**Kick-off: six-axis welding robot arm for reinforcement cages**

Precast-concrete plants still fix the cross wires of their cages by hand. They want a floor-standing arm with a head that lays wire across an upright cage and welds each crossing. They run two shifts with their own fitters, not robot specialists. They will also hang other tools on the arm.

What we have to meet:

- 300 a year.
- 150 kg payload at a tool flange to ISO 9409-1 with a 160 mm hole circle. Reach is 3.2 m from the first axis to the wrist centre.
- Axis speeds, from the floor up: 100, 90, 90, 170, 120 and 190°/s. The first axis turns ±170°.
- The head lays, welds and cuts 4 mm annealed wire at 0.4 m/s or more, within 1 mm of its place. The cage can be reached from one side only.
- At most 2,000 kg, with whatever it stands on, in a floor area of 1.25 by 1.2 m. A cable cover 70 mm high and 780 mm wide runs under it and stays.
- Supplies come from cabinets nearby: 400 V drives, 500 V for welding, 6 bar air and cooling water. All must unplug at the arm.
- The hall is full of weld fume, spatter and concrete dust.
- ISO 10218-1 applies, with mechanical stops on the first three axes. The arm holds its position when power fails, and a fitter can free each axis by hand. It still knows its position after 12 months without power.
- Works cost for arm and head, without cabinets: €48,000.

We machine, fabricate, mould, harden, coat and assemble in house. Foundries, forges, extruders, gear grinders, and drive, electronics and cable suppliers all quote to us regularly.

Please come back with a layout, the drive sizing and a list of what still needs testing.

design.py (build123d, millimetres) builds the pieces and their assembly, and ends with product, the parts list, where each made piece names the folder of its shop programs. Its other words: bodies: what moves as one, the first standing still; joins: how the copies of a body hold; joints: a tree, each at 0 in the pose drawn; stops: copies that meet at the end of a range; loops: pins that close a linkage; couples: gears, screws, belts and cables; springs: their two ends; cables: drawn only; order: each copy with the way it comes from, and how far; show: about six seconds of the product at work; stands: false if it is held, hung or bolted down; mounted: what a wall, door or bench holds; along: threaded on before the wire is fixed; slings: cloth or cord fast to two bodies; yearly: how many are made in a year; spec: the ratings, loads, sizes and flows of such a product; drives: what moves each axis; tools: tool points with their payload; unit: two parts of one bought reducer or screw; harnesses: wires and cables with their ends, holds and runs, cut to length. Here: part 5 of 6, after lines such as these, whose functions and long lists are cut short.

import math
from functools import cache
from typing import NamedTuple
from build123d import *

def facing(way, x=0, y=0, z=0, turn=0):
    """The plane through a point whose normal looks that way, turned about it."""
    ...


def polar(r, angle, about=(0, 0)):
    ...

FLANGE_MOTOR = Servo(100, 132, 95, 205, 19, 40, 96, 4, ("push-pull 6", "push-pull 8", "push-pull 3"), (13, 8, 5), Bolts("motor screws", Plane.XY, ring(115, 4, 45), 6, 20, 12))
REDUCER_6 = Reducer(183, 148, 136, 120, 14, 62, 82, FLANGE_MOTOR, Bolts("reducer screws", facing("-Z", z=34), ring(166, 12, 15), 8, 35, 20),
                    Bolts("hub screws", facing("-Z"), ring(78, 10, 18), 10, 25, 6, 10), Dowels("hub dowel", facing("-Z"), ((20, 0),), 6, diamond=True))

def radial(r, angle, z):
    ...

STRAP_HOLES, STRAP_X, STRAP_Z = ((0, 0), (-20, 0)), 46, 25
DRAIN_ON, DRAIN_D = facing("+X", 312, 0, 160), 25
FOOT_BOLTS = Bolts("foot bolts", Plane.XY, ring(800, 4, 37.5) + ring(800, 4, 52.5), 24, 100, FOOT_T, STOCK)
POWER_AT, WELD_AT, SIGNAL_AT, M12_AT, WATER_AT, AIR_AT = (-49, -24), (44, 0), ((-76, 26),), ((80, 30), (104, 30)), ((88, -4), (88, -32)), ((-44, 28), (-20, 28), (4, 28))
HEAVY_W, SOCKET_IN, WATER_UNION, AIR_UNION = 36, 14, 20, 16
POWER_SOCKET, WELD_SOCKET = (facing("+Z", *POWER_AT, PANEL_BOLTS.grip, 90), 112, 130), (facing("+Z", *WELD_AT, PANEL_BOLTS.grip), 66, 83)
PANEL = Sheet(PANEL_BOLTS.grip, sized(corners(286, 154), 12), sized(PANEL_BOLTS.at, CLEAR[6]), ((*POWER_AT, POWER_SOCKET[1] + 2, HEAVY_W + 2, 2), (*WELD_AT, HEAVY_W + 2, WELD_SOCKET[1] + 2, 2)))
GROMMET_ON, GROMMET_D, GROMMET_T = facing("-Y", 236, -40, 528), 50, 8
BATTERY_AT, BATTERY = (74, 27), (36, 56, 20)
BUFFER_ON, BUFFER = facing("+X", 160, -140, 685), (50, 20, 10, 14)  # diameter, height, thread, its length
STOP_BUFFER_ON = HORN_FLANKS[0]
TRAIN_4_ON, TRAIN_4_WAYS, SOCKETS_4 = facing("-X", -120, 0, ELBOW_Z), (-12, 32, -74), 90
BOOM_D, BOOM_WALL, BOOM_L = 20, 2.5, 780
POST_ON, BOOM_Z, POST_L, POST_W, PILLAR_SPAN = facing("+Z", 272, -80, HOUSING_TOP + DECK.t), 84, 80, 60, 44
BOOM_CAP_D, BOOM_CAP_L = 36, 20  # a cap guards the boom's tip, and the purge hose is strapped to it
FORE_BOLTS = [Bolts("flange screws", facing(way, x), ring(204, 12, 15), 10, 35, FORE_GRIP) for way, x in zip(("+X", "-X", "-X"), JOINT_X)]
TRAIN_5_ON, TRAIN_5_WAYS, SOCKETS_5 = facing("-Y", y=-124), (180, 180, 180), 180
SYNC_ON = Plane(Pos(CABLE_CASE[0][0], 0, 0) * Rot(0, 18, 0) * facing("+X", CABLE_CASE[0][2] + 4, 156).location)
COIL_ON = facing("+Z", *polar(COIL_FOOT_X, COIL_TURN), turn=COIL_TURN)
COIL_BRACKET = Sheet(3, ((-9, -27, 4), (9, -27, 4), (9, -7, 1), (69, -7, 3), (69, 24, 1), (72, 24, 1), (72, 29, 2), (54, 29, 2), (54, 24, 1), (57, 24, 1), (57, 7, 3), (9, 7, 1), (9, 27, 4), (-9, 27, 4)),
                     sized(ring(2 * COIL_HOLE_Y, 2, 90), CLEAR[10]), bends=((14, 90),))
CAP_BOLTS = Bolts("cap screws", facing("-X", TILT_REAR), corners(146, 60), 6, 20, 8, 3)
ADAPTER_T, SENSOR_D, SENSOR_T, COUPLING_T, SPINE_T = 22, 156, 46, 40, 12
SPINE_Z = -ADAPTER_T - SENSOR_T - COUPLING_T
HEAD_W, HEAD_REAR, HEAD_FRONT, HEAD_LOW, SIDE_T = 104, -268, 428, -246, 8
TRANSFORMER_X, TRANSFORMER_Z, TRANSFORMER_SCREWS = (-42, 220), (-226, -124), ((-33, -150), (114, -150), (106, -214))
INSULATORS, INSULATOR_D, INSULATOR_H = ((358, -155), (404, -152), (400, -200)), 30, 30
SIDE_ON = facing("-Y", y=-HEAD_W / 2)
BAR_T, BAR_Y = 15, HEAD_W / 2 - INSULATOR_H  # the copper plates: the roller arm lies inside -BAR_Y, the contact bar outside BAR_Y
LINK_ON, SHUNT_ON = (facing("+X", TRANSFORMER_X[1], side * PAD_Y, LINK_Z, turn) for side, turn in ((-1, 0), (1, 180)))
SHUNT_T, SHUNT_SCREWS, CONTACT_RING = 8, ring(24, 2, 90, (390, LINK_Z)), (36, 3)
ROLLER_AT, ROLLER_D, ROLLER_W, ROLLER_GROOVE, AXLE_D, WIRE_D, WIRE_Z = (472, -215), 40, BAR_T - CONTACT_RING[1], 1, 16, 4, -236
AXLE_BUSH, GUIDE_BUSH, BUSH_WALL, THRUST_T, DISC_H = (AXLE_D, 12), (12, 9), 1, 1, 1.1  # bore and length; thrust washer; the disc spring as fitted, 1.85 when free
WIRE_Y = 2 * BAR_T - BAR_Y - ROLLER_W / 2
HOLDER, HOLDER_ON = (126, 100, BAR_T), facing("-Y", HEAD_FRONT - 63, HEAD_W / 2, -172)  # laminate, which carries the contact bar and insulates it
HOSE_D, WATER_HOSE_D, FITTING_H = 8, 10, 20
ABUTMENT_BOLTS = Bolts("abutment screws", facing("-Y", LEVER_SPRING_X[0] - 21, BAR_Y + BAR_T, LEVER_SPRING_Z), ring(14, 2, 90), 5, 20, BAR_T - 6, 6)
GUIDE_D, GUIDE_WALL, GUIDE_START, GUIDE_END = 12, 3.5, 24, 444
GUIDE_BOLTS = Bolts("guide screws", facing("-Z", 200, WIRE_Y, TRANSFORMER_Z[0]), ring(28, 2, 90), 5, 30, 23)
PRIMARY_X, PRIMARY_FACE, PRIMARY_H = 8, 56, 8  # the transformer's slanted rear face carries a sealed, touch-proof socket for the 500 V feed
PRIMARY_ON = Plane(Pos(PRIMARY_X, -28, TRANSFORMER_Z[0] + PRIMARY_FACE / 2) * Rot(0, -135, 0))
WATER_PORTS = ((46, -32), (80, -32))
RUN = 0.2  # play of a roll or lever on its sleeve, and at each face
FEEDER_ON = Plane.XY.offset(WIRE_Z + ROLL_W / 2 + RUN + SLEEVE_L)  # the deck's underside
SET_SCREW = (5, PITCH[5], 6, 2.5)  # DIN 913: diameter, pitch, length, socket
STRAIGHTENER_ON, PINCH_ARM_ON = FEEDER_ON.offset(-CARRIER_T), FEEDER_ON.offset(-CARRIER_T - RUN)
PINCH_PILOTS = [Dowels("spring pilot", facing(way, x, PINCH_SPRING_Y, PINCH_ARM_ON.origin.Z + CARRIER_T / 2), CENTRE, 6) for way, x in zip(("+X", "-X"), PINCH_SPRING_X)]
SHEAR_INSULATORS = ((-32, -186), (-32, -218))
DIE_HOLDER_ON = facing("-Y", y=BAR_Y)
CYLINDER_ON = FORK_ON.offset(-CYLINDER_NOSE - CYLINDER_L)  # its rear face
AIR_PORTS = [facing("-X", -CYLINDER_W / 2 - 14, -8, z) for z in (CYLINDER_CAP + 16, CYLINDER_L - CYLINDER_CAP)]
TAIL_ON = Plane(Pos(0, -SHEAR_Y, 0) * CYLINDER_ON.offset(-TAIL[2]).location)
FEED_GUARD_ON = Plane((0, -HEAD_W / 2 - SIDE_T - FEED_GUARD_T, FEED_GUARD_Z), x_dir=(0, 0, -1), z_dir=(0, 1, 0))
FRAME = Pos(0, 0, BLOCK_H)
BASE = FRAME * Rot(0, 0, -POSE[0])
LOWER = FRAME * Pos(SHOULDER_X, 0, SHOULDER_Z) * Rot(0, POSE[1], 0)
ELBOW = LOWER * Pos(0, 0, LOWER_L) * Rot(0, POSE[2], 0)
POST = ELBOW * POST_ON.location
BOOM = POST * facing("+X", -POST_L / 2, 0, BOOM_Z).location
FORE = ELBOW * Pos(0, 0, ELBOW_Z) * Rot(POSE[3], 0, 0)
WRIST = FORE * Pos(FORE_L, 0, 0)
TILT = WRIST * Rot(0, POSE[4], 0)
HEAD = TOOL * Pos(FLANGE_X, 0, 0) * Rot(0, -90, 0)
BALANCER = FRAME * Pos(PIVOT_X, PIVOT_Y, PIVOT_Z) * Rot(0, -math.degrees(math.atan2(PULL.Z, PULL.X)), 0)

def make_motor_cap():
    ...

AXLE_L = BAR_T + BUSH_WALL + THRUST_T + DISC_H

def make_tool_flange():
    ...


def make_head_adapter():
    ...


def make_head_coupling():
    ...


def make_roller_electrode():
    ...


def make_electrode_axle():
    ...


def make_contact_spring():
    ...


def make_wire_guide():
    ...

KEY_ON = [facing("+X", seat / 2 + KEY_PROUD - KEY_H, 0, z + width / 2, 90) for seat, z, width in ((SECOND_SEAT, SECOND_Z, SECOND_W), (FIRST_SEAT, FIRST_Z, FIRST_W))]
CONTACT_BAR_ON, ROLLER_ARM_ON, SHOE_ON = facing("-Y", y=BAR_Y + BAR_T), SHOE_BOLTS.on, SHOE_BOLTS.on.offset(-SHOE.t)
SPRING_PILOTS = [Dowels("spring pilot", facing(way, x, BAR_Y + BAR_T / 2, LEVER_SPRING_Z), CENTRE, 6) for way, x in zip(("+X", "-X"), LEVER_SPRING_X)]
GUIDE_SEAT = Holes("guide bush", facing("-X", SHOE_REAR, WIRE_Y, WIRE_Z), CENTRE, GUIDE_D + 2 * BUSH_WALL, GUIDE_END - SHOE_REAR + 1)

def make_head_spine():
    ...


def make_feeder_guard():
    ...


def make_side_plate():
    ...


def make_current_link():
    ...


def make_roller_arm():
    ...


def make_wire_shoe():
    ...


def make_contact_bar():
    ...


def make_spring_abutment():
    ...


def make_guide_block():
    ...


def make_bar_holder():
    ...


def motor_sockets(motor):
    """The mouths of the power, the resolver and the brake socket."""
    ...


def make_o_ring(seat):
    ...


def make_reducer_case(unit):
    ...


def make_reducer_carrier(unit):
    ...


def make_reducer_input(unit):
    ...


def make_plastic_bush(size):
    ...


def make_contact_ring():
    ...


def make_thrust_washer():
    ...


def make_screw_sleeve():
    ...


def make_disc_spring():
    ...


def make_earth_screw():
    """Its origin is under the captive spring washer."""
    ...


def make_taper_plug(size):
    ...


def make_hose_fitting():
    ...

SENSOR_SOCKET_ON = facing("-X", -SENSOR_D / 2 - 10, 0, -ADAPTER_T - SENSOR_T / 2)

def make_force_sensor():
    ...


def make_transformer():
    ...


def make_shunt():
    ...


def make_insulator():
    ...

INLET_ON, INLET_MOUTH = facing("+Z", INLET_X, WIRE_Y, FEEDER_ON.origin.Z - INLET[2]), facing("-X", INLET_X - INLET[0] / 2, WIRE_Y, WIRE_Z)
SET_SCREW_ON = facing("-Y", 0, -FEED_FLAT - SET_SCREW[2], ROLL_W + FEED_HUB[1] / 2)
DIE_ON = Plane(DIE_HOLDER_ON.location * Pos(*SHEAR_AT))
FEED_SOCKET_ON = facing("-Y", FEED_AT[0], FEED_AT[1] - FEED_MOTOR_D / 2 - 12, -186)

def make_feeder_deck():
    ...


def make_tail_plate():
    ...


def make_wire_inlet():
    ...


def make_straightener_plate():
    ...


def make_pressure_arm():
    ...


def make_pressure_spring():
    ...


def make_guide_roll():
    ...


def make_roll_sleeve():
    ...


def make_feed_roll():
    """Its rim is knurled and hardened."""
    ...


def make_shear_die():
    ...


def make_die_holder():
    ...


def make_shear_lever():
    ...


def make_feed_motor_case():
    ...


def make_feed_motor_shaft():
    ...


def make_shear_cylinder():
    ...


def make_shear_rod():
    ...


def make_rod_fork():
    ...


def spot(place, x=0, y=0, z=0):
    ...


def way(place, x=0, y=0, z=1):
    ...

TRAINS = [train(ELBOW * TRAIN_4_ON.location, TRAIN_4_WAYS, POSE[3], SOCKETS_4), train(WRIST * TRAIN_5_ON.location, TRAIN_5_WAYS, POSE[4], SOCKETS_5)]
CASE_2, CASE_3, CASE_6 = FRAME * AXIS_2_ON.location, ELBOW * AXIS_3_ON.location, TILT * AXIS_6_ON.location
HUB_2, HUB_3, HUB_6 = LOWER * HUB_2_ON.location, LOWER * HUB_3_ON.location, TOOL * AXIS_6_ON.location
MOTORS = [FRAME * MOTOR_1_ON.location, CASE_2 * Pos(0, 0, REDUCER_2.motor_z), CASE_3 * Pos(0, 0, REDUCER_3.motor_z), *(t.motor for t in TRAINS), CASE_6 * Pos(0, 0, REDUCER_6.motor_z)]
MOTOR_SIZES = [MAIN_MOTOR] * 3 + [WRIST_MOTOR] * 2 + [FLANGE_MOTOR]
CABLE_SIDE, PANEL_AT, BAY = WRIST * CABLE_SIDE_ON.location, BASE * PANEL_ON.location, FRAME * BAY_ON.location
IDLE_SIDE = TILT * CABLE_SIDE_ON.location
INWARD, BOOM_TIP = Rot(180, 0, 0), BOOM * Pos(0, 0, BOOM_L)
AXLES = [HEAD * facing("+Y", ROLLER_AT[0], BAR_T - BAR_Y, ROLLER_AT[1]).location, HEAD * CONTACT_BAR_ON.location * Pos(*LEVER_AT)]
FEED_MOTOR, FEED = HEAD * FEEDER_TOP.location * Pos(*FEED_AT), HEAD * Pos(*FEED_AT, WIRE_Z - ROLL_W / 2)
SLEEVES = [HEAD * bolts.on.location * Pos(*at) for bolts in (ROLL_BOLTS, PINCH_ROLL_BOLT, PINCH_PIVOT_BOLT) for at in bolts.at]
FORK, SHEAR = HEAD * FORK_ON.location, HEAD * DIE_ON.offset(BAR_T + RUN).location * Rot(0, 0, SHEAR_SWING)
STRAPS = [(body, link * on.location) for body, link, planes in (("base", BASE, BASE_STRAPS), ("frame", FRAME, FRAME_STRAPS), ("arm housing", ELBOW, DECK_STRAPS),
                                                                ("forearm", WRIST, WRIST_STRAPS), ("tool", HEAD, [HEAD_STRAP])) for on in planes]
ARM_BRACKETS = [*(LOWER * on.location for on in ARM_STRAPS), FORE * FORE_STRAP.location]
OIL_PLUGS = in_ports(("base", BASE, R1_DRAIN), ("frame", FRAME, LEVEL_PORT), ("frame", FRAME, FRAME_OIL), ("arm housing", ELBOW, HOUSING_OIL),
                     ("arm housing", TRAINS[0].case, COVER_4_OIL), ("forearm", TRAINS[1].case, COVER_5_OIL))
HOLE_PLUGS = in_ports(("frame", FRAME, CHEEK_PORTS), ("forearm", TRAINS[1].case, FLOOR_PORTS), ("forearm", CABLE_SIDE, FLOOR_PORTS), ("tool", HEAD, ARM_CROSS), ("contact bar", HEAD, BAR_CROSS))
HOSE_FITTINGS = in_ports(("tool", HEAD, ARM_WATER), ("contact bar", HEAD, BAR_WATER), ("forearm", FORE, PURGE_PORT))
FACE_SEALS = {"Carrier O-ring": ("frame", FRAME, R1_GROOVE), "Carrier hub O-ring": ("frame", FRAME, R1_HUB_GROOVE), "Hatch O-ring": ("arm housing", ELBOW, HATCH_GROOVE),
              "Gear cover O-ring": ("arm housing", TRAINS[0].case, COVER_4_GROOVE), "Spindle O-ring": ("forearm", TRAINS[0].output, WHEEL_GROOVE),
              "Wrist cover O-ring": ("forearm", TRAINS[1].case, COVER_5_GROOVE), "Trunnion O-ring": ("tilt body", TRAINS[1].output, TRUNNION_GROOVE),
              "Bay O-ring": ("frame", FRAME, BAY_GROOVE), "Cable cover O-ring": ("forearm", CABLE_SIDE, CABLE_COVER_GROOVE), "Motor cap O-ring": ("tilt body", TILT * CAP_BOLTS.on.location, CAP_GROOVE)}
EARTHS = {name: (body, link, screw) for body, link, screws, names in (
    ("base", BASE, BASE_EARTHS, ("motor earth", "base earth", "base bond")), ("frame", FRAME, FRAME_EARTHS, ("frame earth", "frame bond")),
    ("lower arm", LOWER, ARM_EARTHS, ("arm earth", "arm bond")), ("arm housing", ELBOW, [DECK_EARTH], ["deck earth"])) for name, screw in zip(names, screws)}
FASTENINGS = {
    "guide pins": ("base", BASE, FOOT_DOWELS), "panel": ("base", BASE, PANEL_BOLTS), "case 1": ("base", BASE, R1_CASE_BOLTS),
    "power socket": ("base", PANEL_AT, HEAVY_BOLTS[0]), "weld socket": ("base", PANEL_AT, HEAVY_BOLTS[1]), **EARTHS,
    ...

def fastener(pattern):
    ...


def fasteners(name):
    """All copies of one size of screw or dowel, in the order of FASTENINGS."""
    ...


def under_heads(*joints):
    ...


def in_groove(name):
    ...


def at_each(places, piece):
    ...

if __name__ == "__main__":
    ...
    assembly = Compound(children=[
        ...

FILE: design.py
        TILT * CAP_BOLTS.on.location * make_motor_cap(),  # Motor cap-1
        CASE_6 * make_reducer_case(REDUCER_6),  # Reducer 6 case-1
        HUB_6 * make_reducer_carrier(REDUCER_6),  # Reducer 6 carrier-1
        CASE_6 * make_reducer_input(REDUCER_6),  # Reducer 6 input-1
        CASE_6 * Pos(0, 0, REDUCER_6.seat + 6) * make_o_ring(REDUCER_6.pilot),  # Reducer 6 O-ring-1
        HUB_6 * make_tool_flange(),  # Tool flange-1
        HEAD * make_head_adapter(),  # Head adapter-1
        HEAD * make_force_sensor(),  # Force sensor-1
        HEAD * Pos(0, 0, SPINE_Z) * make_head_coupling(),  # Head coupling-1
        HEAD * Pos(0, 0, SPINE_Z - SPINE_T) * make_head_spine(),  # Head spine-1
        *at_each([HEAD * SIDE_ON.offset(offset).location for offset in (0, -HEAD_W - SIDE_T)], make_side_plate()),  # Side plate
        HEAD * make_transformer(),  # Transformer-1
        HEAD * FEEDER_ON.location * make_feeder_deck(),  # Feeder deck-1
        HEAD * make_feed_motor_case(),  # Feed motor case-1
        FEED_MOTOR * make_feed_motor_shaft(),  # Feed motor shaft-1
        FEED * make_feed_roll(),  # Feed roll-1
        FEED * SET_SCREW_ON.location * make_taper_plug(SET_SCREW),  # Set screw-1
        HEAD * INLET_ON.location * make_wire_inlet(),  # Wire inlet-1
        HEAD * STRAIGHTENER_ON.location * make_straightener_plate(),  # Straightener plate-1
        HEAD * PINCH_ARM_ON.location * make_pressure_arm(),  # Pressure arm-1
        HEAD * PINCH_PILOTS[0].on.location * make_pressure_spring(),  # Pressure spring-1
        *at_each(SLEEVES, make_roll_sleeve()),  # Roll sleeve
        *at_each([place * Pos(0, 0, RUN) for place in SLEEVES[:4]], make_guide_roll()),  # Guide roll
        HEAD * DIE_HOLDER_ON.location * make_die_holder(),  # Die holder-1
        HEAD * DIE_ON.location * make_shear_die(),  # Shear die-1
        SHEAR * make_shear_lever(),  # Shear lever-1
        HEAD * TAIL_ON.location * make_tail_plate(),  # Tail plate-1
        HEAD * FEED_GUARD_ON.location * make_feeder_guard(),  # Feeder guard-1
        HEAD * CYLINDER_ON.location * make_shear_cylinder(),  # Shear cylinder-1
        FORK * make_shear_rod(),  # Shear rod-1
        FORK * make_rod_fork(),  # Rod fork-1
        HEAD * facing("+X", GUIDE_START, WIRE_Y, WIRE_Z).location * make_wire_guide(),  # Wire guide-1
        HEAD * GUIDE_BOLTS.on.location * make_guide_block(),  # Guide block-1
        *at_each([HEAD * facing(side, x, y, z).location for side, y, at in (("-Y", -BAR_Y, INSULATORS), ("+Y", BAR_Y, SHEAR_INSULATORS)) for x, z in at], make_insulator()),  # Insulator
        HEAD * LINK_ON.location * make_current_link(),  # Current link-1
        HEAD * make_shunt(),  # Braided shunt-1
        HEAD * ROLLER_ARM_ON.location * make_roller_arm(),  # Roller arm-1
        HEAD * SHOE_ON.location * make_wire_shoe(),  # Wire shoe-1
        HEAD * GUIDE_SEAT.on.location * make_plastic_bush(GUIDE_BUSH),  # Guide bush-1
        HEAD * HOLDER_ON.location * make_bar_holder(),  # Bar holder-1
        *at_each(AXLES, make_electrode_axle()),  # Electrode axle
        AXLES[0] * make_contact_ring(),  # Contact ring-1
        AXLES[0] * Pos(0, 0, CONTACT_RING[1]) * make_roller_electrode(),  # Roller electrode-1
        HEAD * CONTACT_BAR_ON.location * make_contact_bar(),  # Contact bar-1
        *at_each([axle * Pos(0, 0, BAR_T) for axle in AXLES], make_plastic_bush(AXLE_BUSH)),  # Axle bush
        *at_each([axle * Pos(0, 0, BAR_T + BUSH_WALL) for axle in AXLES], make_thrust_washer()),  # Thrust washer
        *at_each([axle * Pos(0, 0, AXLE_L - DISC_H) for axle in AXLES], make_disc_spring()),  # Disc spring
        *at_each([place for _, place in HOSE_FITTINGS], make_hose_fitting()),  # Hose fitting
        HEAD * ABUTMENT_BOLTS.on.location * make_spring_abutment(),  # Spring abutment-1
        HEAD * SPRING_PILOTS[0].on.location * make_contact_spring(),  # Contact spring-1
        in_groove("Carrier O-ring"),  # Carrier O-ring-1
        in_groove("Carrier hub O-ring"),  # Carrier hub O-ring-1
        in_groove("Hatch O-ring"),  # Hatch O-ring-1
        in_groove("Gear cover O-ring"),  # Gear cover O-ring-1
        in_groove("Spindle O-ring"),  # Spindle O-ring-1
        in_groove("Wrist cover O-ring"),  # Wrist cover O-ring-1
        in_groove("Trunnion O-ring"),  # Trunnion O-ring-1
        in_groove("Bay O-ring"),  # Bay O-ring-1
        in_groove("Cable cover O-ring"),  # Cable cover O-ring-1
        in_groove("Motor cap O-ring"),  # Motor cap O-ring-1
        *at_each(under_heads("hood", "window"), make_screw_sleeve()),  # Screw sleeve
        *at_each(under_heads(*EARTHS), make_earth_screw()),  # Earth screw
        *fasteners("Screw M3x8"),  # Screw M3x8
        *fasteners("Screw M4x10"),  # Screw M4x10
        *fasteners("Screw M4x20"),  # Screw M4x20
        *fasteners("Screw M5x8"),  # Screw M5x8
        *fasteners("Screw M5x20"),  # Screw M5x20
        *fasteners("Screw M5x30"),  # Screw M5x30
        *fasteners("Screw M6x10"),  # Screw M6x10
        *fasteners("Screw M6x12"),  # Screw M6x12
        *fasteners("Screw M6x16"),  # Screw M6x16
        *fasteners("Screw M6x20"),  # Screw M6x20
        *fasteners("Screw M6x25"),  # Screw M6x25
        *fasteners("Screw M6x70"),  # Screw M6x70
        *fasteners("Screw M8x16"),  # Screw M8x16
        *fasteners("Screw M8x20"),  # Screw M8x20
        *fasteners("Screw M8x25"),  # Screw M8x25
        *fasteners("Screw M8x35"),  # Screw M8x35
        *fasteners("Screw M8x45"),  # Screw M8x45
        *fasteners("Screw M8x65"),  # Screw M8x65
        *fasteners("Screw M10x25"),  # Screw M10x25
        *fasteners("Screw M10x35"),  # Screw M10x35
        *fasteners("Screw M10x55"),  # Screw M10x55
        *fasteners("Screw M10x70"),  # Screw M10x70
        *fasteners("Screw M10x100"),  # Screw M10x100
        *fasteners("Screw M12x25"),  # Screw M12x25
        *fasteners("Screw M12x45"),  # Screw M12x45
        *fasteners("Screw M12x50"),  # Screw M12x50
        *fasteners("Screw M12x55"),  # Screw M12x55
        *fasteners("Screw M12x160"),  # Screw M12x160
        *fasteners("Screw M16x55"),  # Screw M16x55
        *fasteners("Screw M16x60"),  # Screw M16x60
        *fasteners("Screw M16x70"),  # Screw M16x70
        *fasteners("Screw M16x90"),  # Screw M16x90
        *fasteners("Screw M20x60"),  # Screw M20x60
        *fasteners("Dowel 6x12"),  # Dowel 6x12
        *fasteners("Dowel 8x16"),  # Dowel 8x16
        *fasteners("Dowel 10x20"),  # Dowel 10x20
        *fasteners("Dowel 12x24"),  # Dowel 12x24
        *fasteners("Diamond pin 6x12"),  # Diamond pin 6x12
        *fasteners("Diamond pin 8x16"),  # Diamond pin 8x16
        *fasteners("Diamond pin 12x24"),  # Diamond pin 12x24
    ])


# ======== Copies by name, bodies, joins and the order of assembly
def copies(piece, *numbers):
    return [f"{piece}-{n}" for n in numbers]


def one(*pieces):
    return [f"{piece}-1" for piece in pieces]


def number_fasteners():
    used, names = {}, {}
    for joint, (_, _, pattern) in FASTENINGS.items():
        first = used.get(fastener(pattern), 0)
        used[fastener(pattern)] = first + len(pattern.at)
        names[joint] = copies(fastener(pattern), *range(first + 1, first + len(pattern.at) + 1))
    return names


FASTENERS = number_fasteners()
MOTOR_NAMES = [("Main motor", 1), ("Main motor", 2), ("Main motor", 3), ("Wrist motor", 1), ("Wrist motor", 2), ("Flange motor", 1)]
BALANCER_SPRINGS = ("Outer spring", "Inner spring", "Core spring")


def motor(axis, *parts):
    name, number = MOTOR_NAMES[axis - 1]
    return [f"{name} {part}-{number}" for part in parts or ("stator", "brake", "resolver", "O-ring")]


def reducer(axis, *parts):
    return [f"Reducer {axis} {part}-1" for part in parts or ("case", "carrier", "input")]


def layshaft(axis, k):
    """Pinion, key, wheel and the two bearing cones of the shaft next to the output (0) or to the motor (1)."""
    n = 2 * (axis - 4) + k + 1
    return [f"{('Third', 'Second')[k]} pinion-{axis - 3}", f"Key-{n}", f"{('Second', 'First')[k]} wheel-{axis - 3}", *copies("Pinion bearing cone", 2 * n - 1, 2 * n)]


BODIES = {
    "base": one("Mounting plate", "Base"),
    "frame": [*one("Frame", "Reducer 1 carrier", "Base cable tube", "Stop pin", "Ledge buffer", "Grommet", "Bay cover", "Measuring board", "Brake release board", "Battery"), *motor(1), *motor(2),
              *reducer(2, "case", "O-ring"), *copies("Standoff", *range(1, 9)), *copies("Release button", *range(1, 7)), *copies("Button guard", *range(1, 7)), *copies("Bush", 1, 2)],
    "lower arm": [*one("Lower arm", "Reducer 2 carrier", "Reducer 3 carrier", "Buffer", "Clevis pin", "Eye bearing inner ring", "Eye spacer"), *copies("Arm bracket", 1, 2, 3, 4),
                  *copies("Clinch nut", *range(1, 9)), "Stop buffer-1"],
    "arm housing": [*one("Arm housing", "Gear cover", "Cable deck", "Cable hood", "Guide eye", "Cable boom", "Rear bearing cup", "Front bearing cup", "Front seal", "Rear seal"), *motor(3), *motor(4),
                    *reducer(3, "case", "O-ring"), *copies("Pinion bearing cup", 1, 2, 3, 4), *copies("Pinion shim", 1, 2), *copies("Screw sleeve", 1, 2, 3, 4),
                    *one("Boom cap", "Tube plug", "Damper"), "Stop pin-2", *copies("Post pillar", 1, 2, 3, 4), *copies("Post plate", 1, 2), *copies("Boom clamp", 1, 2)],
    "forearm": [*one("Spindle", "Output wheel", "Rear bearing cone", "Front bearing cone", "Forearm cable tube", "Forearm tube", "Window cover", "Arm extension", "Wrist housing", "Wrist cover", "Cable cover"),
                *motor(5), *copies("Pinion bearing cup", 5, 6, 7, 8), *copies("Tilt bearing outer ring", 1, 2), *copies("Tilt seal", 1, 2), *copies("Pinion shim", 3, 4), "Bearing shim-1",
                *copies("Screw sleeve", 5, 6), "Sync plate-1", "Arm bracket-5", *copies("Clinch nut", 9, 10)],
    "tilt body": [*one("Tilt body", "Motor cap", "Coil bracket"), "Sync plate-2", "Output wheel-2", *motor(6), *reducer(6, "case", "O-ring"),
                  *copies("Tilt trunnion", 1, 2), *copies("Tilt bearing inner ring", 1, 2), *copies("Bearing shim", 2, 3)],
    "tool": [*one("Tool flange", "Reducer 6 carrier", "Head adapter", "Force sensor", "Head coupling", "Head spine", "Transformer", "Wire guide", "Guide block", "Roller arm", "Bar holder",
                  "Spring abutment", "Contact spring", "Current link", "Braided shunt", "Contact ring", "Wire shoe", "Guide bush"), *copies("Side plate", 1, 2), *copies("Insulator", 1, 2, 3, 4, 5),
             *one("Feeder deck", "Feeder guard", "Feed motor case", "Wire inlet", "Straightener plate", "Pressure spring", "Die holder", "Shear die", "Tail plate", "Shear cylinder"), *copies("Roll sleeve", 1, 2, 3, 5),
             *copies("Electrode axle", 1, 2), *copies("Thrust washer", 1, 2), *copies("Disc spring", 1, 2)],
    "balancer": [*one("Balancer can", "Balancer lid", "Wiper ring", "Rod wiper", "Lifting eye"), *copies("Balancer trunnion", 1, 2), *copies("Bush", 3, 4)],
    "piston rod": one("Piston rod", "Piston", "Rod eye", "Eye bearing outer ring", "Circlip", *BALANCER_SPRINGS),
    "roller": one("Roller electrode", "Axle bush"),
    "contact bar": ["Contact bar-1", "Axle bush-2"],
    "feed roll": one("Feed motor shaft", "Feed roll", "Set screw"),
    "pressure arm": ["Pressure arm-1", "Roll sleeve-4"],
    **{f"guide roll {k}": copies("Guide roll", k) for k in range(1, 5)},
    "shear rod": one("Shear rod", "Rod fork"),
    "shear lever": one("Shear lever"),
    "centre gear": reducer(1, "input"),
    **{f"rotor {axis}": motor(axis, "rotor") + (reducer(axis, "input") if axis in (2, 3, 6) else one("Turning pinion") if axis == 1 else []) for axis in range(1, 7)},
    **{f"{speed} shaft {axis}": layshaft(axis, k) for axis in (4, 5) for k, speed in enumerate(("slow", "fast"))},
}
for joint, (body, _, _) in FASTENINGS.items():
    BODIES[body] += FASTENERS[joint]
for piece, (body, _, _) in FACE_SEALS.items():
    BODIES[body] += one(piece)
for piece, places in (("Strap bracket", STRAPS), ("Oil plug", OIL_PLUGS), ("Hole plug", HOLE_PLUGS), ("Hose fitting", HOSE_FITTINGS)):
    for number, (body, _) in enumerate(places, 1):
        BODIES[body] += copies(piece, number)

DOWELLED = {"guide pins": "Mounting plate-1", "dowel 1": "Frame-1", "dowel 2": "Reducer 2 carrier-1", "dowel 3": "Reducer 3 carrier-1", "dowel 6": "Reducer 6 carrier-1", "cover dowels 4": "Arm housing-1",
            "cover dowels 5": "Wrist housing-1", "wheel dowel 4": "Spindle-1", "wheel dowel 5": "Tilt trunnion-1", "trunnion dowel": "Tilt body-1", "adapter dowel": "Tool flange-1", "lever stop": "Bar holder-1",
            "flange dowel 1": "Spindle-1", "flange dowel 2": "Arm extension-1", "flange dowel 3": "Wrist housing-1", "spring pilot 1": "Spring abutment-1", "spring pilot 2": "Contact bar-1",
            "sensor dowel": "Head adapter-1", "coupling dowel": "Head coupling-1", "spine dowel 1": "Head coupling-1", "spine dowel 2": "Head coupling-1",
            "pinch stop": "Feeder deck-1", "pinch pilot 1": "Straightener plate-1", "pinch pilot 2": "Pressure arm-1", "fork pin": "Rod fork-1"}
PRESSED = [*((dowel, seat) for joint, seat in DOWELLED.items() for dowel in FASTENERS[joint]),
           *((part, shaft[0]) for axis in (4, 5) for k in (0, 1) for shaft in [layshaft(axis, k)] for part in shaft[2:]),
           *zip(copies("Pinion bearing cup", *range(1, 9)), one("Arm housing", "Gear cover") * 2 + one("Wrist housing", "Wrist cover") * 2), ("Damper-1", "Stop pin-2"),
           *zip(copies("Bush", 1, 2, 3, 4), one("Frame", "Frame", "Balancer can", "Balancer can")),
           *((part, "Arm housing-1") for part in one("Rear bearing cup", "Front bearing cup", "Front seal")), *((part, "Spindle-1") for part in one("Rear bearing cone", "Front bearing cone")),
           *((part, "Wrist housing-1") for part in copies("Tilt seal", 1, 2)), *zip(copies("Tilt bearing inner ring", 1, 2), copies("Tilt trunnion", 1, 2)),
           one("Rear seal", "Gear cover"), one("Forearm cable tube", "Output wheel"), one("Turning pinion", "Main motor rotor"), one("Drain cap", "Base"), one("Rod wiper", "Wiper ring"),
           one("Eye bearing outer ring", "Rod eye"), one("Guide bush", "Wire shoe"), one("Tube plug", "Cable boom"), *zip(copies("Axle bush", 1, 2), one("Roller electrode", "Contact bar")),
           *((f"Clinch nut-{n}", f"Arm bracket-{(n + 1) // 2}") for n in range(1, 11))]
WELDED = [(part, "Mounting plate-1") for part in copies("Corner block", 1, 2, 3, 4) + copies("Side lug", 1, 2)]
CLAMPED = [(clamp, "Cable boom-1") for clamp in copies("Boom clamp", 1, 2)]
# With retaining compound
BONDED = [(part, "Wrist housing-1") for part in copies("Tilt bearing outer ring", 1, 2)]
SOLDERED = [one("Contact ring", "Roller arm"), *((button, "Brake release board-1") for button in copies("Release button", *range(1, 7)))]


def put(names, place=None, travel=60):
    """A step: the copies come in against the z of that place."""
    names = [names] if isinstance(names, str) else names
    return {"put": names, "from": way(place), "travel": travel} if place else {"put": names}


def toward(link, side):
    return link * facing(side).location


def fasten(*joints):
    return [put(FASTENERS[joint], FASTENINGS[joint][1] * FASTENINGS[joint][2].on.location, getattr(FASTENINGS[joint][2], "length", 20) + getattr(FASTENINGS[joint][2], "sink", 0) + 2) for joint in joints]


def group(name, steps, place, travel):
    return [{"group": name, "steps": steps}, put(f"@{name}", place, travel)]


def fit_straps(*numbers):
    return [step for n in numbers for step in (put(f"Strap bracket-{n}", STRAPS[n - 1][1], 20), *fasten(f"strap {n}"))]


def screw_in(piece, places, *numbers):
    return [put(f"{piece}-{n}", places[n - 1][1], 15) for n in numbers]


def fit_plugs(*numbers):
    return screw_in("Oil plug", OIL_PLUGS, *numbers)


def fit_bracket(k, *path):
    steps = [put(f"Arm bracket-{k}"), put(copies("Clinch nut", 2 * k - 1, 2 * k), ARM_BRACKETS[k - 1], 10)]
    return [{"group": f"bracket {k}", "steps": steps}, {"put": [f"@bracket {k}"], "path": list(path)}, *fasten(f"arm strap {k}")]


def fit_motor(axis, *gear, travel=300, aside=0):
    place = MOTORS[axis - 1]
    steps = [put(motor(axis, "stator", "rotor", "brake", "resolver")), *(put(part, place * INWARD, 80) for part in (*motor(axis, "O-ring"), *gear))]
    built, fitted = group(f"motor {axis}", steps, place, travel)
    if aside:  # it passes the rim of its window off centre
        fitted = {"put": fitted["put"], "path": [[length * v for v in way(place, *to)] for length, to in ((100, (0, 0, 1)), (aside, (-1, 0, 0)), (travel, (0, 0, 1)))]}
    return [built, fitted, *fasten(f"motor {axis}")]


def fit_reducer(axis, place):
    """Its pin is pressed at the bench, with the anvil under the carrier."""
    return [*group(f"reducer {axis}", [put(reducer(axis)), *fasten(f"dowel {axis}"), put(reducer(axis, "O-ring"), place, 100)], place * INWARD, 120), *fasten(f"case {axis}")]


def built_shaft(axis, k):
    (pinion, key, wheel, low, high), shaft = layshaft(axis, k), TRAINS[axis - 4].shafts[k]
    return [put(pinion), put(key, shaft * KEY_ON[k].location, 20), put(wheel, shaft * INWARD if k else shaft), put(low, shaft * INWARD), put(high, shaft)]


def fit_gears(axis, cover, *seal):
    """Wheels and cones are pressed on their shafts at the bench. Both layshafts are lowered together, in mesh; the cover carries the outer cups on their shims."""
    case, n, ways = TRAINS[axis - 4].case, 4 * (axis - 4), (TRAIN_4_WAYS, TRAIN_5_WAYS)[axis - 4]
    shafts = [*built_shaft(axis, 0), *group(f"fast shaft {axis}", built_shaft(axis, 1), case * radial(0, ways[1], 0).location, 90)]
    lid = [put(f"{cover}-1"), put([f"{cover} O-ring-1", *copies("Pinion shim", n // 2 + 1, n // 2 + 2), *seal], case * INWARD), put(copies("Pinion bearing cup", n + 2, n + 4), case * INWARD)]
    return [put(copies("Pinion bearing cup", n + 1, n + 3), case, 80), *fasten(f"wheel dowel {axis}"), *([put("Spindle O-ring-1", case)] if seal else []), put(f"Output wheel-{axis - 3}", case, 70), *fasten(f"wheel {axis}"),
            *group(f"layshafts {axis}", shafts, case, 90), *([put("Forearm cable tube-1", case, 300)] if seal else []),
            *fasten(f"cover dowels {axis}"), *group(f"cover {axis}", lid, case, 60), *fasten(f"cover {axis}")]


def fit_trunnion(k, side):
    steps = [put(f"Tilt trunnion-{k}"), put(f"Bearing shim-{k + 1}", side * INWARD), put([f"Tilt bearing outer ring-{k}", f"Tilt bearing inner ring-{k}"], side * INWARD)]
    return group(f"tilt trunnion {k}", steps, side, 100)


def from_the_side(names, place, points, lift):
    """Each comes in toward the middle of its ring, and then goes down into its hole."""
    return [{"put": [name], "path": [[lift * v for v in way(place)], [80 * v for v in way(place, *at, 0)]]} for name, at in zip(names, points)]


def fit_flange(k):
    """The first flange's screws come in ahead of the stop's horn."""
    bolts = FORE_BOLTS[k - 1]
    return from_the_side(FASTENERS[f"flange {k}"], FORE * bolts.on.location, bolts.at, (3 if k == 1 else 2) * bolts.length)


def fit_axle(k):
    return [*(put(f"{piece}-{k}", AXLES[k - 1], 30) for piece in ("Thrust washer", "Disc spring", "Electrode axle")), *fasten(f"axle {k}")]


ABOVE, BELOW, NEAR, FAR = (toward(FRAME, side) for side in ("+Z", "-Z", "-Y", "+Y"))
AHEAD, UNDER_HEAD, BEHIND_CAN = toward(FORE, "+X"), toward(HEAD, "-Z"), toward(BALANCER, "-X")
BEHIND_HEAD, HEAD_SIDES = toward(HEAD, "-X"), [toward(HEAD, side) for side in ("-Y", "+Y")]
# Screws go in with thread-lock, and the spindle's cones go on warm. The balancer is closed in a press, and a locking tool holds its springs until the clevis pin is in. The robot is lowered onto its plate
ORDER = [
    put("Base-1"), *fit_straps(1, 2), *fasten("motor earth", "base earth", "base bond"), put("Drain cap-1", BASE * DRAIN_ON.location),
    *group("panel", [put("Connector panel-1"), put([*one("Power socket", "Weld socket", "Signal socket"), *copies("Tool socket", 1, 2), *copies("Water union", 1, 2), *copies("Air union", 1, 2, 3)], PANEL_AT),
                     *fasten("power socket", "weld socket")], PANEL_AT, 60), *fasten("panel"),
    *group("turret", [put("Frame-1"), put("Base cable tube-1", BELOW, 80), *fasten("dowel 1"), put(one("Carrier O-ring", "Carrier hub O-ring"), BELOW, 130),
                      *group("reducer 1", [put(reducer(1)), put("Turntable seal-1", ABOVE, 20)], BELOW, 130), *fasten("hub 1"),
                      put("Stop pin-1", BELOW, 130), *fasten("stop 1", "frame earth", "frame bond"), put("Bush-1", NEAR), put("Bush-2", FAR), *fit_plugs(2), *screw_in("Hole plug", HOLE_PLUGS, 1, 2)], ABOVE, 120),
    *fasten("case 1"), *fit_motor(1, "Turning pinion-1", travel=700), *fit_reducer(2, CASE_2), *fit_motor(2), *fit_plugs(1, 3, 4), *fit_straps(3, 4, 5), put("Ledge buffer-1", ABOVE, 25),
    *group("lower arm", [put("Lower arm-1"), put("Stop buffer-1", LOWER * STOP_BUFFER_ON.location, 25), *fasten("arm earth", "arm bond")], NEAR, 130),
    *fasten("hub 2"), put("Buffer-1", LOWER * BUFFER_ON.location, 20),
    *(step for k, (lift, along) in enumerate(((20, -280), (20, -280), (30, 280), (30, 280)), 1) for step in fit_bracket(k, [0, lift, 0], [along * v for v in way(LOWER)], [0, -200, 0])),
    *group("upper arm", [put("Arm housing-1"), put("Rear bearing cup-1", TRAINS[0].case, 100), put("Front bearing cup-1", AHEAD), put("Front bearing cone-1", AHEAD), put("Front seal-1", AHEAD),
                         *group("spindle", [put("Spindle-1"), *fasten("flange dowel 1")], AHEAD, 300), put("Rear bearing cone-1", TRAINS[0].case, 100), put("Bearing shim-1", TRAINS[0].case),
                         *fit_reducer(3, CASE_3), *fit_plugs(5, 6), *fit_motor(3, travel=450), *fit_motor(4),
                         *fit_gears(4, "Gear cover", "Rear seal-1"), *fit_plugs(7, 8), put("Stop pin-2", NEAR), *fasten("stop 3"), put("Damper-1", NEAR, 90)], FAR, 130),
    *fasten("hub 3"), put("Forearm tube-1", AHEAD), *fit_flange(1),
    *group("extension", [put("Arm extension-1"), *fasten("flange dowel 2"), *fit_bracket(5, [40 * v for v in way(ARM_BRACKETS[4])], [190 * v for v in way(AHEAD)]),
                         *screw_in("Hose fitting", HOSE_FITTINGS, 5)], AHEAD, 60), *fit_flange(2),
    *group("balancer", [put("Balancer can-1"), put("Bush-3", toward(BALANCER, "+X"), 100), put("Bush-4", toward(BALANCER, "+X")), put(one(*BALANCER_SPRINGS), BEHIND_CAN, 500),
                        *group("piston", [put("Piston rod-1"), put("Piston-1", BEHIND_CAN), *fasten("piston")], BEHIND_CAN, 560), put("Wiper ring-1", toward(BALANCER, "+X")), *fasten("wiper"),
                        put("Rod wiper-1", toward(BALANCER, "+X")),
                        *group("rod eye", [put("Rod eye-1"), put(one("Eye bearing outer ring", "Eye bearing inner ring"), NEAR), put("Circlip-1", NEAR)], toward(BALANCER, "+X"), 60),
                        put("Balancer lid-1", BEHIND_CAN), *fasten("lid"), put("Lifting eye-1", BALANCER, 20)], BEHIND_CAN, 700),
    put("Balancer trunnion-1", NEAR), put("Balancer trunnion-2", FAR), *fasten("trunnion 1", "trunnion 2"),
    {"put": ["Eye spacer-1"], "path": [[0, 45, 0], [0, 0, 250], [0, -300, 0]]}, put("Clevis pin-1", NEAR, 200), *fasten("clevis pin", "eye sleeve"),
    put("Hatch O-ring-1", ELBOW),
    *group("deck", [put("Cable deck-1"), put(copies("Post pillar", 1, 2, 3, 4), POST), *fasten("post"), put("Post plate-1", POST), put(copies("Boom clamp", 1, 2), POST), put("Cable boom-1", AHEAD, 120),
                    put("Post plate-2", POST), *fasten("boom"), put("Guide eye-1", POST, 20), put("Boom cap-1", AHEAD, 30), put("Tube plug-1", BOOM * INWARD, 15),
                    *fasten("boom cap", "deck earth"), *fit_straps(6, 7, 8, 9)], ELBOW, 260), *fasten("deck"), put("Grommet-1", NEAR, 20),
    *group("wrist", [put("Wrist housing-1"), *screw_in("Hole plug", HOLE_PLUGS, *range(3, 11)), put("Sync plate-1", WRIST * SYNC_ON.location, 20), *fasten("sync plate", "flange dowel 3"),
                     *fit_motor(5, travel=260, aside=14), *fit_straps(10, 11), put("Tilt seal-1", TRAINS[1].case, 90), put("Tilt seal-2", CABLE_SIDE, 90),
                     *group("tilt unit", [put("Tilt body-1"), *fit_motor(6), *fit_reducer(6, CASE_6), put("Motor cap O-ring-1", CASE_6), put("Motor cap-1", CASE_6), *fasten("cap"),
                                          *group("tool flange", [put("Tool flange-1"), *fasten("adapter dowel")], UNDER_HEAD, 60), *fasten("hub 6"),
                                          put("Sync plate-2", TILT, 20), *fasten("tilt sync plate")], AHEAD, 350),
                     *fasten("trunnion dowel"), put("Trunnion O-ring-1", TRAINS[1].case, 100), *fit_trunnion(1, TRAINS[1].case), *fit_trunnion(2, CABLE_SIDE),
                     put("Coil bracket-1", CABLE_SIDE), *fasten("idle trunnion", "coil bracket"), *fit_gears(5, "Wrist cover"), *fit_plugs(9, 10)], AHEAD, 60),
    *fit_flange(3),
    put("Head adapter-1", UNDER_HEAD), *fasten("adapter", "sensor dowel"), put("Force sensor-1", UNDER_HEAD), *fasten("sensor"),
    *group("coupling", [put("Head coupling-1"), *fasten("coupling dowel", "spine dowel 1", "spine dowel 2")], UNDER_HEAD, 60), put("Head spine-1", UNDER_HEAD), *fasten("coupling"),
    *group("welding unit", [
        put("Transformer-1"), put("Guide block-1", UNDER_HEAD), *fasten("guide"),
        *group("roller electrode", [
            put("Roller arm-1"), put("Contact ring-1", AXLES[0]), put(copies("Insulator", 1, 2, 3), HEAD_SIDES[0]), *fasten("arm"),
            *screw_in("Hole plug", HOLE_PLUGS, 11), *screw_in("Hose fitting", HOSE_FITTINGS, 1, 2),
            *group("shoe", [put("Wire shoe-1"), put("Guide bush-1", BEHIND_HEAD, 20)], AXLES[0], 30), *fasten("shoe"),
            *group("roller", [put("Roller electrode-1"), put("Axle bush-1", AXLES[0], 20)], AXLES[0], 30), *fit_axle(1), put("Current link-1", HEAD_SIDES[0]), *fasten("link")], toward(HEAD, "+X"), 300),
        *fasten("pad 1"),
        *group("contact electrode", [
            put("Bar holder-1"), *fasten("lever stop"),
            *group("contact bar", [put("Contact bar-1"), put("Axle bush-2", AXLES[1], 20), *screw_in("Hole plug", HOLE_PLUGS, 12), *screw_in("Hose fitting", HOSE_FITTINGS, 3, 4),
                                   *fasten("spring pilot 2")], AXLES[1], 30), *fit_axle(2),
            put("Contact spring-1", BEHIND_HEAD, 20), *group("abutment", [put("Spring abutment-1"), *fasten("spring pilot 1")], BEHIND_HEAD, 60), *fasten("abutment"),
            put("Braided shunt-1", AXLES[1]), *fasten("shunt")], HEAD_SIDES[1], 80),
        *fasten("pad 2"), put("Wire guide-1", BEHIND_HEAD, 480), *fasten("guide clamp"), put("Side plate-2", HEAD_SIDES[1]), *fasten("transformer 2", "holder"),
        *group("shear", [put("Die holder-1"), put(copies("Insulator", 4, 5), HEAD_SIDES[1]), *fasten("die holder"),
                         *group("die", [put("Shear die-1"), put("Shear lever-1", HEAD_SIDES[1], 40)], HEAD_SIDES[0], 30), *fasten("die")], UNDER_HEAD, 120), *fasten("shear insulators"), *fit_straps(12),
        *group("cylinder", [put(one("Shear cylinder", "Shear rod")), put("Rod fork-1", FORK, 30), put("Tail plate-1", FORK * INWARD), *fasten("cylinder")], FORK * INWARD, 200),
        *fasten("tail 2", "fork pin"),
        *group("feeder", [
            put("Feeder deck-1"), put(one("Feed motor case", "Feed motor shaft"), HEAD), *fasten("feed motor", "pinch stop"), put("Feed roll-1", UNDER_HEAD), put("Set screw-1", HEAD_SIDES[0], 30),
            *group("pressure arm", [put("Pressure arm-1"), *fasten("pinch pilot 2"), put("Guide roll-4", UNDER_HEAD), put(copies("Roll sleeve", 4, 5), UNDER_HEAD), *fasten("pinch roll")], UNDER_HEAD, 40),
            *fasten("pinch pivot"), put("Pressure spring-1", BEHIND_HEAD, 20),
            *group("straightener", [put("Straightener plate-1"), *fasten("pinch pilot 1"), put(copies("Guide roll", 1, 2, 3), UNDER_HEAD), put(copies("Roll sleeve", 1, 2, 3), UNDER_HEAD),
                                    *fasten("rolls")], BEHIND_HEAD, 100), *fasten("straightener"), put("Wire inlet-1", UNDER_HEAD), *fasten("inlet")], UNDER_HEAD, 140),
        *fasten("feeder 2"), put("Side plate-1", HEAD_SIDES[0]), *fasten("transformer 1", "feeder 1", "tail 1", "insulators"),
        put("Feeder guard-1", UNDER_HEAD), *fasten("guard 1", "guard 2")], UNDER_HEAD, 60),
    *fasten("spine 1", "spine 2"),
    put("Bay O-ring-1", BAY),
    *group("boards", [put("Bay cover-1"), put([*copies("Standoff", *range(1, 9)), "Battery-1"], BAY * INWARD), *fasten("battery"), put("Measuring board-1", BAY * INWARD),
                      *group("release board", [put("Brake release board-1"), put(copies("Release button", *range(1, 7)), BAY, 10)], BAY * INWARD, 60), *fasten("boards"),
                      put(copies("Button guard", *range(1, 7)), BAY, 20)], BAY, 60), *fasten("bay"),
    put("Cable cover O-ring-1", CABLE_SIDE), put("Cable cover-1", CABLE_SIDE), *fasten("cable cover"), put("Window cover-1", toward(FORE, "-Y")), put(copies("Screw sleeve", 5, 6), toward(FORE, "-Y")), *fasten("window"),
    put("Cable hood-1", ELBOW, 100), put(copies("Screw sleeve", 1, 2, 3, 4), ELBOW, 100), *fasten("hood"),
    *group("plate", [put("Mounting plate-1"), put(copies("Corner block", 1, 2, 3, 4), BELOW), put(copies("Side lug", 1, 2), toward(BASE, "+Y")), *fasten("guide pins")], BELOW, 60),
    *(step for piece, lift in (("Foot washer", 10), ("Foot bolt", FOOT_BOLTS.length + 2)) for step in from_the_side(copies(piece, *range(1, 9)), BASE, FOOT_BOLTS.at, lift)),
]


# ======== Wiring. The controller and the welding inverter stand in cabinets of their own, and every rail enters at the base's panel.
#   Motor power, Power socket-1: six 400 V drive outputs, 14 A on axis 1 (4 x 4 mm2), 20 and 18 A on 2 and 3 (4 x 6), 6 A on 4 and 5 (4 x 1.5), 4 A on 6 (4 x 0.75), each with its earth.
#     The cabinet's two stop contactors cut the drives and the brake rail, and its breakers protect each rail. The base has an earth wire and screw of its own.
#   Brake rail, Power socket-1: 24 V 4.4 A to the brake release board, and from there 2 x 0.5 mm2 to each brake's own plug. Its buttons have a 24 V service rail, fused at 3 A.
#   Measuring rail, Signal socket-1: 24 V 0.3 A and RS-422 to the measuring board, and from there four screened pairs of 0.14 mm2 to each resolver and PTC. A 3.6 V battery counts the turns while it is off.
#     Screens end on the round plugs' shells.
#   Welding, Weld socket-1: 500 V 64 A on 2 x 35 mm2 to the transformer's plug. Its 16 mm2 earth runs there in one length.
#     The socket's second earth terminal goes to the base, and three bonds of 16 mm2 join base, frame, lower arm and deck. Each wire has its own lug and screw.
#     Cooling water, 6 bar: two 10 mm hoses to the transformer, and from there two of 8 mm to each electrode.
#   Air, from valves in the cabinet: two 8 mm hoses at 6 bar to the shear's cylinder. A third, at 0.2 bar, purges the forearm of weld fume; its air leaves by the cable tube.
#   Tool rails, Tool sockets: 48 V 1.6 A and CAN to the feed motor, 24 V 0.2 A and RS-485 to the force sensor.
BUS_NETS, BRAKE_SUPPLY_NETS = ("+24V", "GND", "SDI+", "SDI-", "SDO+", "SDO-"), ("0V", "SERVICE", "0V", "RELEASE")
# The amps are the rms of a work cycle; on axes 2 and 3, what holds the whole payload far out
MOTOR_AMPS, MOTOR_CORES, BRAKE_AMPS = (14, 20, 18, 6, 6, 4), (4, 6, 6, 1.5, 1.5, 0.75), (0.9, 0.9, 0.9, 0.6, 0.6, 0.5)
# A power plug's six places are 1, 2, earth, 4, 5, 6 (U, V, earth, +, -, W in size M40). The earth leads and is bonded to the shell; 4 and 5 stay empty
POWER_PINS = ("1", "2", "6", "3")
COLOURS = ("white", "brown", "green", "yellow", "grey", "pink", "blue", "red")  # DIN 47100
MOTOR_LEADS, PAIRS_X, PAIRS_AT = ("motor", "resolver", "brake"), -290, ((14, 27.5), (0, 27.5), (-14, 27.5))
PUSH_PULL = {"amps": 10, "mm2": 1}  # motor 6 has self-latching plugs of size 2B, whose 1.3 mm power contacts crimp 1 mm2; they have no nut to turn
# The arm's harness is laid and tied while the extension's end is open. Its tails are drawn through the wrist's neck as that is offered up, and plugged from the cable side
WRIST_ON = FASTENERS["flange 3"][-1]


def resolver_nets(axis):
    return f"EXC{(axis + 2) // 3}", "GND", f"SIN{axis}+", f"SIN{axis}-", f"COS{axis}+", f"COS{axis}-", f"PTC{axis}", "GND"


def led(link, *points):
    return [spot(link, *p) for p in points]


def plug(on, by, place, **more):
    return {"on": on, "by": by, "at": spot(place), "out": way(place), "row": way(place, 0, 1, 0), **more}


def behind_panel(on, by, at, **more):
    return plug(on, by, PANEL_AT * Pos(*at, -SOCKET_IN) * INWARD, **more)


def heavy_plug(on, socket, pins, **more):
    return plug(on, f"heavy-duty {pins}", PANEL_AT * socket[0].offset(-PANEL.t - SOCKET_IN).location * INWARD, keyed="coding pins", **more)


def lug(joint):
    place = FASTENINGS[joint][1] * FASTENINGS[joint][2].on.location
    return {"on": FASTENERS[joint][0], "by": "ring M8", "at": spot(place), "out": way(place, 1, 0, 0), "row": way(place)}


def tie(on, place, x, z):
    return {"tie": on, "at": spot(place, x, 0, z), "along": way(place, 1, 0, 0)}


def strapped(number, bundle):
    return tie(f"Strap bracket-{number}", STRAPS[number - 1][1], STRAP_X, STRAP_Z + bundle / 2)


def strapped_in_arm(number, bundle):
    return tie(f"Arm bracket-{number}", ARM_BRACKETS[number - 1], STRAP_X, STRAP_Z + bundle / 2)


def on_boom(on, x, across, angle, along):
    """A tie round the boom and a bundle that slants off it, at that angle over its far side."""
    place = POST * Pos(0, 0, BOOM_Z)
    return {"tie": on, "at": spot(place, x, *polar(across / 2, angle)), "along": way(place, *along)}


def breakout(link, at, along):
    return {"at": spot(link, *at), "along": way(link, *along)}


def tied(*via):
    return {"via": list(via), "cover": "ties"}


def braided(*via):
    return {"via": list(via), "cover": "braid"}


def signal_cable(kind, start, end, nets, first=1, amps=0.1):
    return {"kind": kind, "from": start, "to": end, "cores": [[net, str(first + k), str(k + 1), COLOURS[k], amps if k < 2 else 0.02] for k, net in enumerate(nets)]}


def motor_ends(axis):
    (stator,), place, size = motor(axis, "stator"), MOTORS[axis - 1], MOTOR_SIZES[axis - 1]
    more = {4: {"exit": way(ELBOW, 1, -0.3, 0), "row": way(ELBOW, 0.3, 1, 0)}, 5: {"after": WRIST_ON}, 6: PUSH_PULL}.get(axis, {})
    return {f"{name} {axis}": plug(stator, by, place * on.location, keyed="axis label", **more) for name, by, on in zip(MOTOR_LEADS, size.plugs, motor_sockets(size))}


def wrist_plugs(side, mates):
    """One half of the three plug pairs under the cable cover, where the cables of motor 6 part."""
    return {f"{name} pair": plug("Strap bracket-10", by, CABLE_SIDE * facing(side, PAIRS_X, y, z).location, mates=f"{mates}.{name} pair", after=WRIST_ON, **PUSH_PULL)
            for name, by, (y, z) in zip(MOTOR_LEADS, FLANGE_MOTOR.plugs, PAIRS_AT)}


def motor_cables(axis, to):
    phases = zip((f"U{axis}", f"V{axis}", f"W{axis}", "PE"), POWER_PINS, ("black", "brown", "grey", "green-yellow"), [MOTOR_AMPS[axis - 1]] * 3 + [0])
    return [{"kind": f"4x{MOTOR_CORES[axis - 1]} screened robot cable", "from": "power", "to": f"motor {to}",
             "cores": [[net, str(4 * axis - 3 + k), pin, colour, amps] for k, (net, pin, colour, amps) in enumerate(phases)]},
            signal_cable("8x0.14 screened robot cable", f"resolvers {(axis + 2) // 3}", f"resolver {to}", resolver_nets(axis), (axis - 1) % 3 * 8 + 1),
            {"kind": "2x0.5 robot cable", "from": "brakes", "to": f"brake {to}",
             "cores": [[f"BRK{axis}", str(axis), "1", "brown", BRAKE_AMPS[axis - 1]], ["0V", str(axis + 6), "3", "blue", BRAKE_AMPS[axis - 1]]]}]


ARM_HARNESS = {
    "name": "Arm", "after": "@deck",
    "ends": {"power": heavy_plug("Power socket-1", POWER_SOCKET, 29, amps=40, mm2=6), "signal": behind_panel("Signal socket-1", "M23 6", SIGNAL_AT[0]), "earth": lug("motor earth"),
             "bus": {"board": "Measuring board-1", "ref": "J1"}, **{f"resolvers {k}": {"board": "Measuring board-1", "ref": f"J{k + 1}", "keyed": "labels and lengths"} for k in (1, 2)},
             "brake supply": {"board": "Brake release board-1", "ref": "J1"}, "brakes": {"board": "Brake release board-1", "ref": "J2"},
             **{name: end for axis in range(1, 6) for name, end in motor_ends(axis).items()}, **wrist_plugs("-X", "Tilt")},
    "holds": {"base": strapped(2, 32), "shelf": strapped(4, 32), "cheek": strapped(5, 24), "arm low": strapped_in_arm(2, 28), "arm high": strapped_in_arm(4, 28), "wing": strapped(7, 28),
              "hood": strapped(8, 32), "deck": strapped(9, 19), "forearm": strapped_in_arm(5, 19),
              "shoulder": breakout(FRAME, (236, -150, 500), (0, 1, 0.4)), "bay": {"by": "Grommet-1", "after": "Grommet-1", **breakout(FRAME * GROMMET_ON.location, (0, 0, -GROMMET_T / 2), (0, 0, -1))}},
    "runs": [tied("power", 215, "base"), ["signal", 220, "base"], ["power", 150, "earth"],
             ["base", 945, *led(BASE, (-220, -34, 80), (-80, -28, 70), (0, -22, 190)), *led(FRAME, (-20, -5, 330), (15, -80, 440)), "shelf"],
             tied("shelf", 680, *led(FRAME, (160, -340, 410), (260, -385, 325), (330, -320, 325), (280, -230, 430)), "shoulder", 124, "bay"),
             *(tied("bay", length, end) for end, length in (("bus", 220), ("resolvers 1", 210), ("resolvers 2", 205), ("brake supply", 215), ("brakes", 220))),
             tied("shoulder", 370, *led(FRAME, (170, -85, 545), (85, -50, 600)), "cheek"),
             ["cheek", 560, *led(FRAME, (60, 300, 650), (20, 420, 640), (-30, 410, 560)), "motor 1"], ["cheek", 405, *led(FRAME, (90, 280, 620), (80, 360, 590)), "resolver 1"],
             ["cheek", 390, *led(FRAME, (55, 220, 690), (80, 310, 790)), "motor 2"], ["cheek", 355, *led(FRAME, (75, 220, 650), (110, 305, 730)), "resolver 2"],
             ["cheek", 490, *led(FRAME, (80, 290, 650), (50, 390, 630)), "brake 1"], ["cheek", 400, *led(FRAME, (60, 230, 670), (85, 330, 760)), "brake 2"],
             ["shelf", 960, *led(FRAME, (150, -350, 480), (205, -410, 600), (250, -375, 740), (270, -275, 840), (274, -210, 960)), "arm low"], tied("arm low", 690, "arm high"),
             ["arm high", 780, *led(LOWER, (-25, -270, 1130), (-20, -345, 1270)), *led(ELBOW, (60, -420, 100), (170, -360, 200)), "wing"],
             tied("wing", 440, *led(ELBOW, (222, -295, 400), (175, -180, 398)), "hood"),
             ["hood", 700, *led(ELBOW, (130, 170, 378), (250, 215, 300), (280, 205, 80)), "motor 3"], ["hood", 610, *led(ELBOW, (140, 160, 372), (225, 185, 280), (230, 200, 100)), "resolver 3"],
             ["hood", 325, *led(ELBOW, (140, 150, 380), (165, 205, 375)), "motor 4"], ["hood", 300, *led(ELBOW, (120, 150, 380), (135, 200, 365)), "resolver 4"],
             ["hood", 670, *led(ELBOW, (135, 165, 390), (240, 215, 290), (250, 225, 90)), "brake 3"], ["hood", 335, *led(ELBOW, (150, 150, 395), (170, 205, 390)), "brake 4"],
             tied("hood", 320, *led(ELBOW, (100, 130, 378), (40, 175, 374)), "deck"),
             ["deck", 1715, *led(ELBOW, (-220, 160, 372), (-330, 90, 300), (-300, 10, 210), (-200, 0, 200), (80, 0, 200), (700, 0, 200)), "forearm"],
             ["forearm", 190, "motor 5"], ["forearm", 200, "resolver 5"], ["forearm", 195, "brake 5"],
             *(["forearm", 335, *led(WRIST, (-470, 80, -y), (-400, 125, -y)), f"{name} pair"] for name, (y, _) in zip(MOTOR_LEADS, PAIRS_AT))],
    "wires": [["PE", "power.29", "earth.1", "4 mm2 flex green-yellow"]],
    "cables": [*(cable for axis in range(1, 7) for cable in motor_cables(axis, axis if axis < 6 else "pair")), signal_cable("6x0.25 screened robot cable", "signal", "bus", BUS_NETS, amps=0.3),
               {"kind": "4x1 robot cable", "from": "power", "to": "brake supply",
                "cores": [[net, str(25 + k), str(k + 1), COLOURS[k], amps] for k, (net, amps) in enumerate(zip(BRAKE_SUPPLY_NETS, (2.2, 0.9, 2.2, 4.4)))]}],
}
# Motor 6 is plugged before the idle trunnion goes in over its cables. Axis 5 does not twist them: it winds their coil from one and a quarter turns to two
COIL = [(*polar(80 - 1.2 * k, 90 - 45 * k), 22 + 2.8 * k) for k in range(11)]
TILT_HARNESS = {
    "name": "Tilt", "after": "@tilt trunnion 1",
    "ends": {**wrist_plugs("+X", "Arm"), **motor_ends(6)},
    "holds": {"wrist": {**strapped(11, 12), "after": FASTENERS["coil bracket"][-1]},
              "flag": {**tie("Coil bracket-1", IDLE_SIDE * COIL_ON.location * facing("-X", COIL_BRACKET.bend_start + COIL_BRACKET.t, 0, 52).location, 16, 6), "after": FASTENERS["coil bracket"][-1]}},
    "runs": [*([f"{name} pair", length, "wrist"] for name, length in zip(MOTOR_LEADS, (113, 120, 130))), braided("wrist", 800, *led(CABLE_SIDE, *COIL), "flag"),
             *(["flag", length, f"{name} 6"] for name, length in zip(MOTOR_LEADS, (145, 130, 120)))],
    "cables": [{**cable, "from": f"{name} pair", "cores": [[net, pin, pin, *rest] for net, _, pin, *rest in cable["cores"]]} for name, cable in zip(MOTOR_LEADS, motor_cables(6, 6))],
}
BATTERY_LEAD = {
    "name": "Battery", "after": "Measuring board-1",
    "ends": {"cells": plug("Battery-1", "lead", BAY * Pos(*BATTERY_AT, -BATTERY[2]) * INWARD, pitch=3), "board": {"board": "Measuring board-1", "ref": "J4"}},
    "runs": [["cells", 70, "board"]],
    "wires": [["BAT", "cells.1", "board.1", "AWG24 red", 0.02], ["GND", "cells.2", "board.2", "AWG24 black", 0.02]],
}
# Each lug's branch: the hold that it leaves, and its length
EARTH_LUGS = {"base earth": ("weld", 175), "base bond": ("base", 205), "frame earth": ("shelf", 250), "frame bond": ("shelf", 200), "arm earth": ("arm high", 365), "arm bond": ("arm high", 430), "deck earth": ("wing", 175)}
EARTH_WIRES = (("weld.3", "primary.3"), ("weld.4", "base earth.1"), ("base bond.1", "frame earth.1"), ("frame bond.1", "arm earth.1"), ("arm bond.1", "deck earth.1"))
# The bundle meets the head close to axis 6 and along it, from the wrist's side. So it winds round the sensor either way and slides off the head's nose, and one loop serves the whole wrist
WATER_HOSES, AIR_HOSES = ("flow", "return"), ("cut", "reset", "purge")
PROCESS_HARNESS = {
    "name": "Process", "after": "@welding unit",
    "ends": {"weld": heavy_plug("Weld socket-1", WELD_SOCKET, 4, amps=100, mm2=35), **{name: lug(name) for name in EARTH_LUGS},
             "feeder in": behind_panel("Tool socket-1", "M12 4", M12_AT[0], keyed="B-coded"), "sensor in": behind_panel("Tool socket-2", "M12 4", M12_AT[1], keyed="A-coded"),
             **{f"{name} in": behind_panel(f"{union}-{k + 1}", "fitting", places[k])
                for union, places, names in (("Water union", WATER_AT, WATER_HOSES), ("Air union", AIR_AT, AIR_HOSES)) for k, name in enumerate(names)},
             "primary": plug("Transformer-1", "heavy-duty 3", HEAD * PRIMARY_ON.offset(PRIMARY_H).location * Rot(0, 0, 90), amps=100, mm2=35),
             **{name: plug("Transformer-1", "fitting", HEAD * facing("-Z", *at, TRANSFORMER_Z[0] - 14).location) for name, at in zip(WATER_HOSES, WATER_PORTS)},
             **{name: plug("Shear cylinder-1", "fitting", HEAD * CYLINDER_ON.location * on.location) for name, on in zip(AIR_HOSES, AIR_PORTS)},
             "purge": plug("Hose fitting-5", "fitting", HOSE_FITTINGS[4][1] * Pos(0, 0, FITTING_H)),
             "feeder": plug("Feed motor case-1", "M12 4", HEAD * FEED_SOCKET_ON.location, keyed="B-coded"), "sensor": plug("Force sensor-1", "M12 4", HEAD * SENSOR_SOCKET_ON.location, keyed="A-coded")},
    "holds": {"base": strapped(1, 30), "shelf": strapped(3, 30), "arm low": strapped_in_arm(1, 33), "arm high": strapped_in_arm(3, 30), "wing": strapped(6, 33), "head": strapped(12, 30),
              "boom": on_boom("Cable boom-1", 468, BOOM_D + 32, 90, (1, 0.6, 0)), "tip": on_boom("Boom cap-1", BOOM_L - POST_L / 2, BOOM_CAP_D + 18, 20, (1, 0.25, -0.6)),
              "fan": breakout(HEAD, (-215, 50, -310), (-0.1, -0.9, -0.4))},
    "runs": [*([end, length, "base"] for end, length in (("weld", 215), ("feeder in", 255), ("sensor in", 255), *((f"{name} in", 285) for name in WATER_HOSES + AIR_HOSES))),
             ["base", 945, *led(BASE, (-220, 34, 80), (-80, 28, 70), (0, 22, 190)), *led(FRAME, (20, 0, 330), (70, -60, 440)), "shelf"],
             braided("shelf", 900, *led(FRAME, (215, -330, 480), (270, -400, 600), (320, -370, 740), (350, -270, 840), (358, -210, 960)), "arm low", 690, "arm high"),
             braided("arm high", 790, *led(LOWER, (52, -272, 1130), (40, -355, 1235)), *led(ELBOW, (90, -415, 50), (215, -355, 135)), "wing", 632, *led(ELBOW, (400, -250, 370), (590, -165, 440)), "boom",
                     2190, *led(ELBOW, (820, 110, 350), (885, 220, 80), (990, 260, -275), (1130, 270, -540), (1270, 270, -590), (1395, 250, -480), (1480, 220, -300)), *led(HEAD, (-60, 110, -90)), "head"),
             {"via": ["boom", 290, "tip", 1150, *led(ELBOW, (1040, 0, 385), (1070, 120, 280), (1090, 260, 115), (960, 280, 125)), "purge"], "cover": "conduit 13"},
             *({"via": via, "cover": "sleeve"} for via in (["head", 320, *led(HEAD, (-70, 80, -290), (-105, 10, -300)), "primary"], *([*branch, name] for name, branch in EARTH_LUGS.items()))),
             tied("head", 290, *led(HEAD, (-80, 120, -265), (-180, 110, -290)), "fan"),
             ["fan", 430, *led(HEAD, (-150, -40, -360), (-20, -45, -355)), "flow"], ["fan", 590, *led(HEAD, (-170, -20, -385), (-50, -30, -440), (70, -30, -375)), "return"],
             ["fan", 440, *led(HEAD, (-280, -30, -335), (-330, -90, -280), (-275, -110, -205)), "cut"], ["fan", 320, *led(HEAD, (-200, -60, -310), (-190, -100, -235)), "reset"],
             ["fan", 350, *led(HEAD, (-180, -80, -320), (-125, -155, -250)), "feeder"], ["head", 520, *led(HEAD, (-60, 85, -275), (-180, 80, -235), (-225, 70, -130), (-190, 20, -60)), "sensor"]],
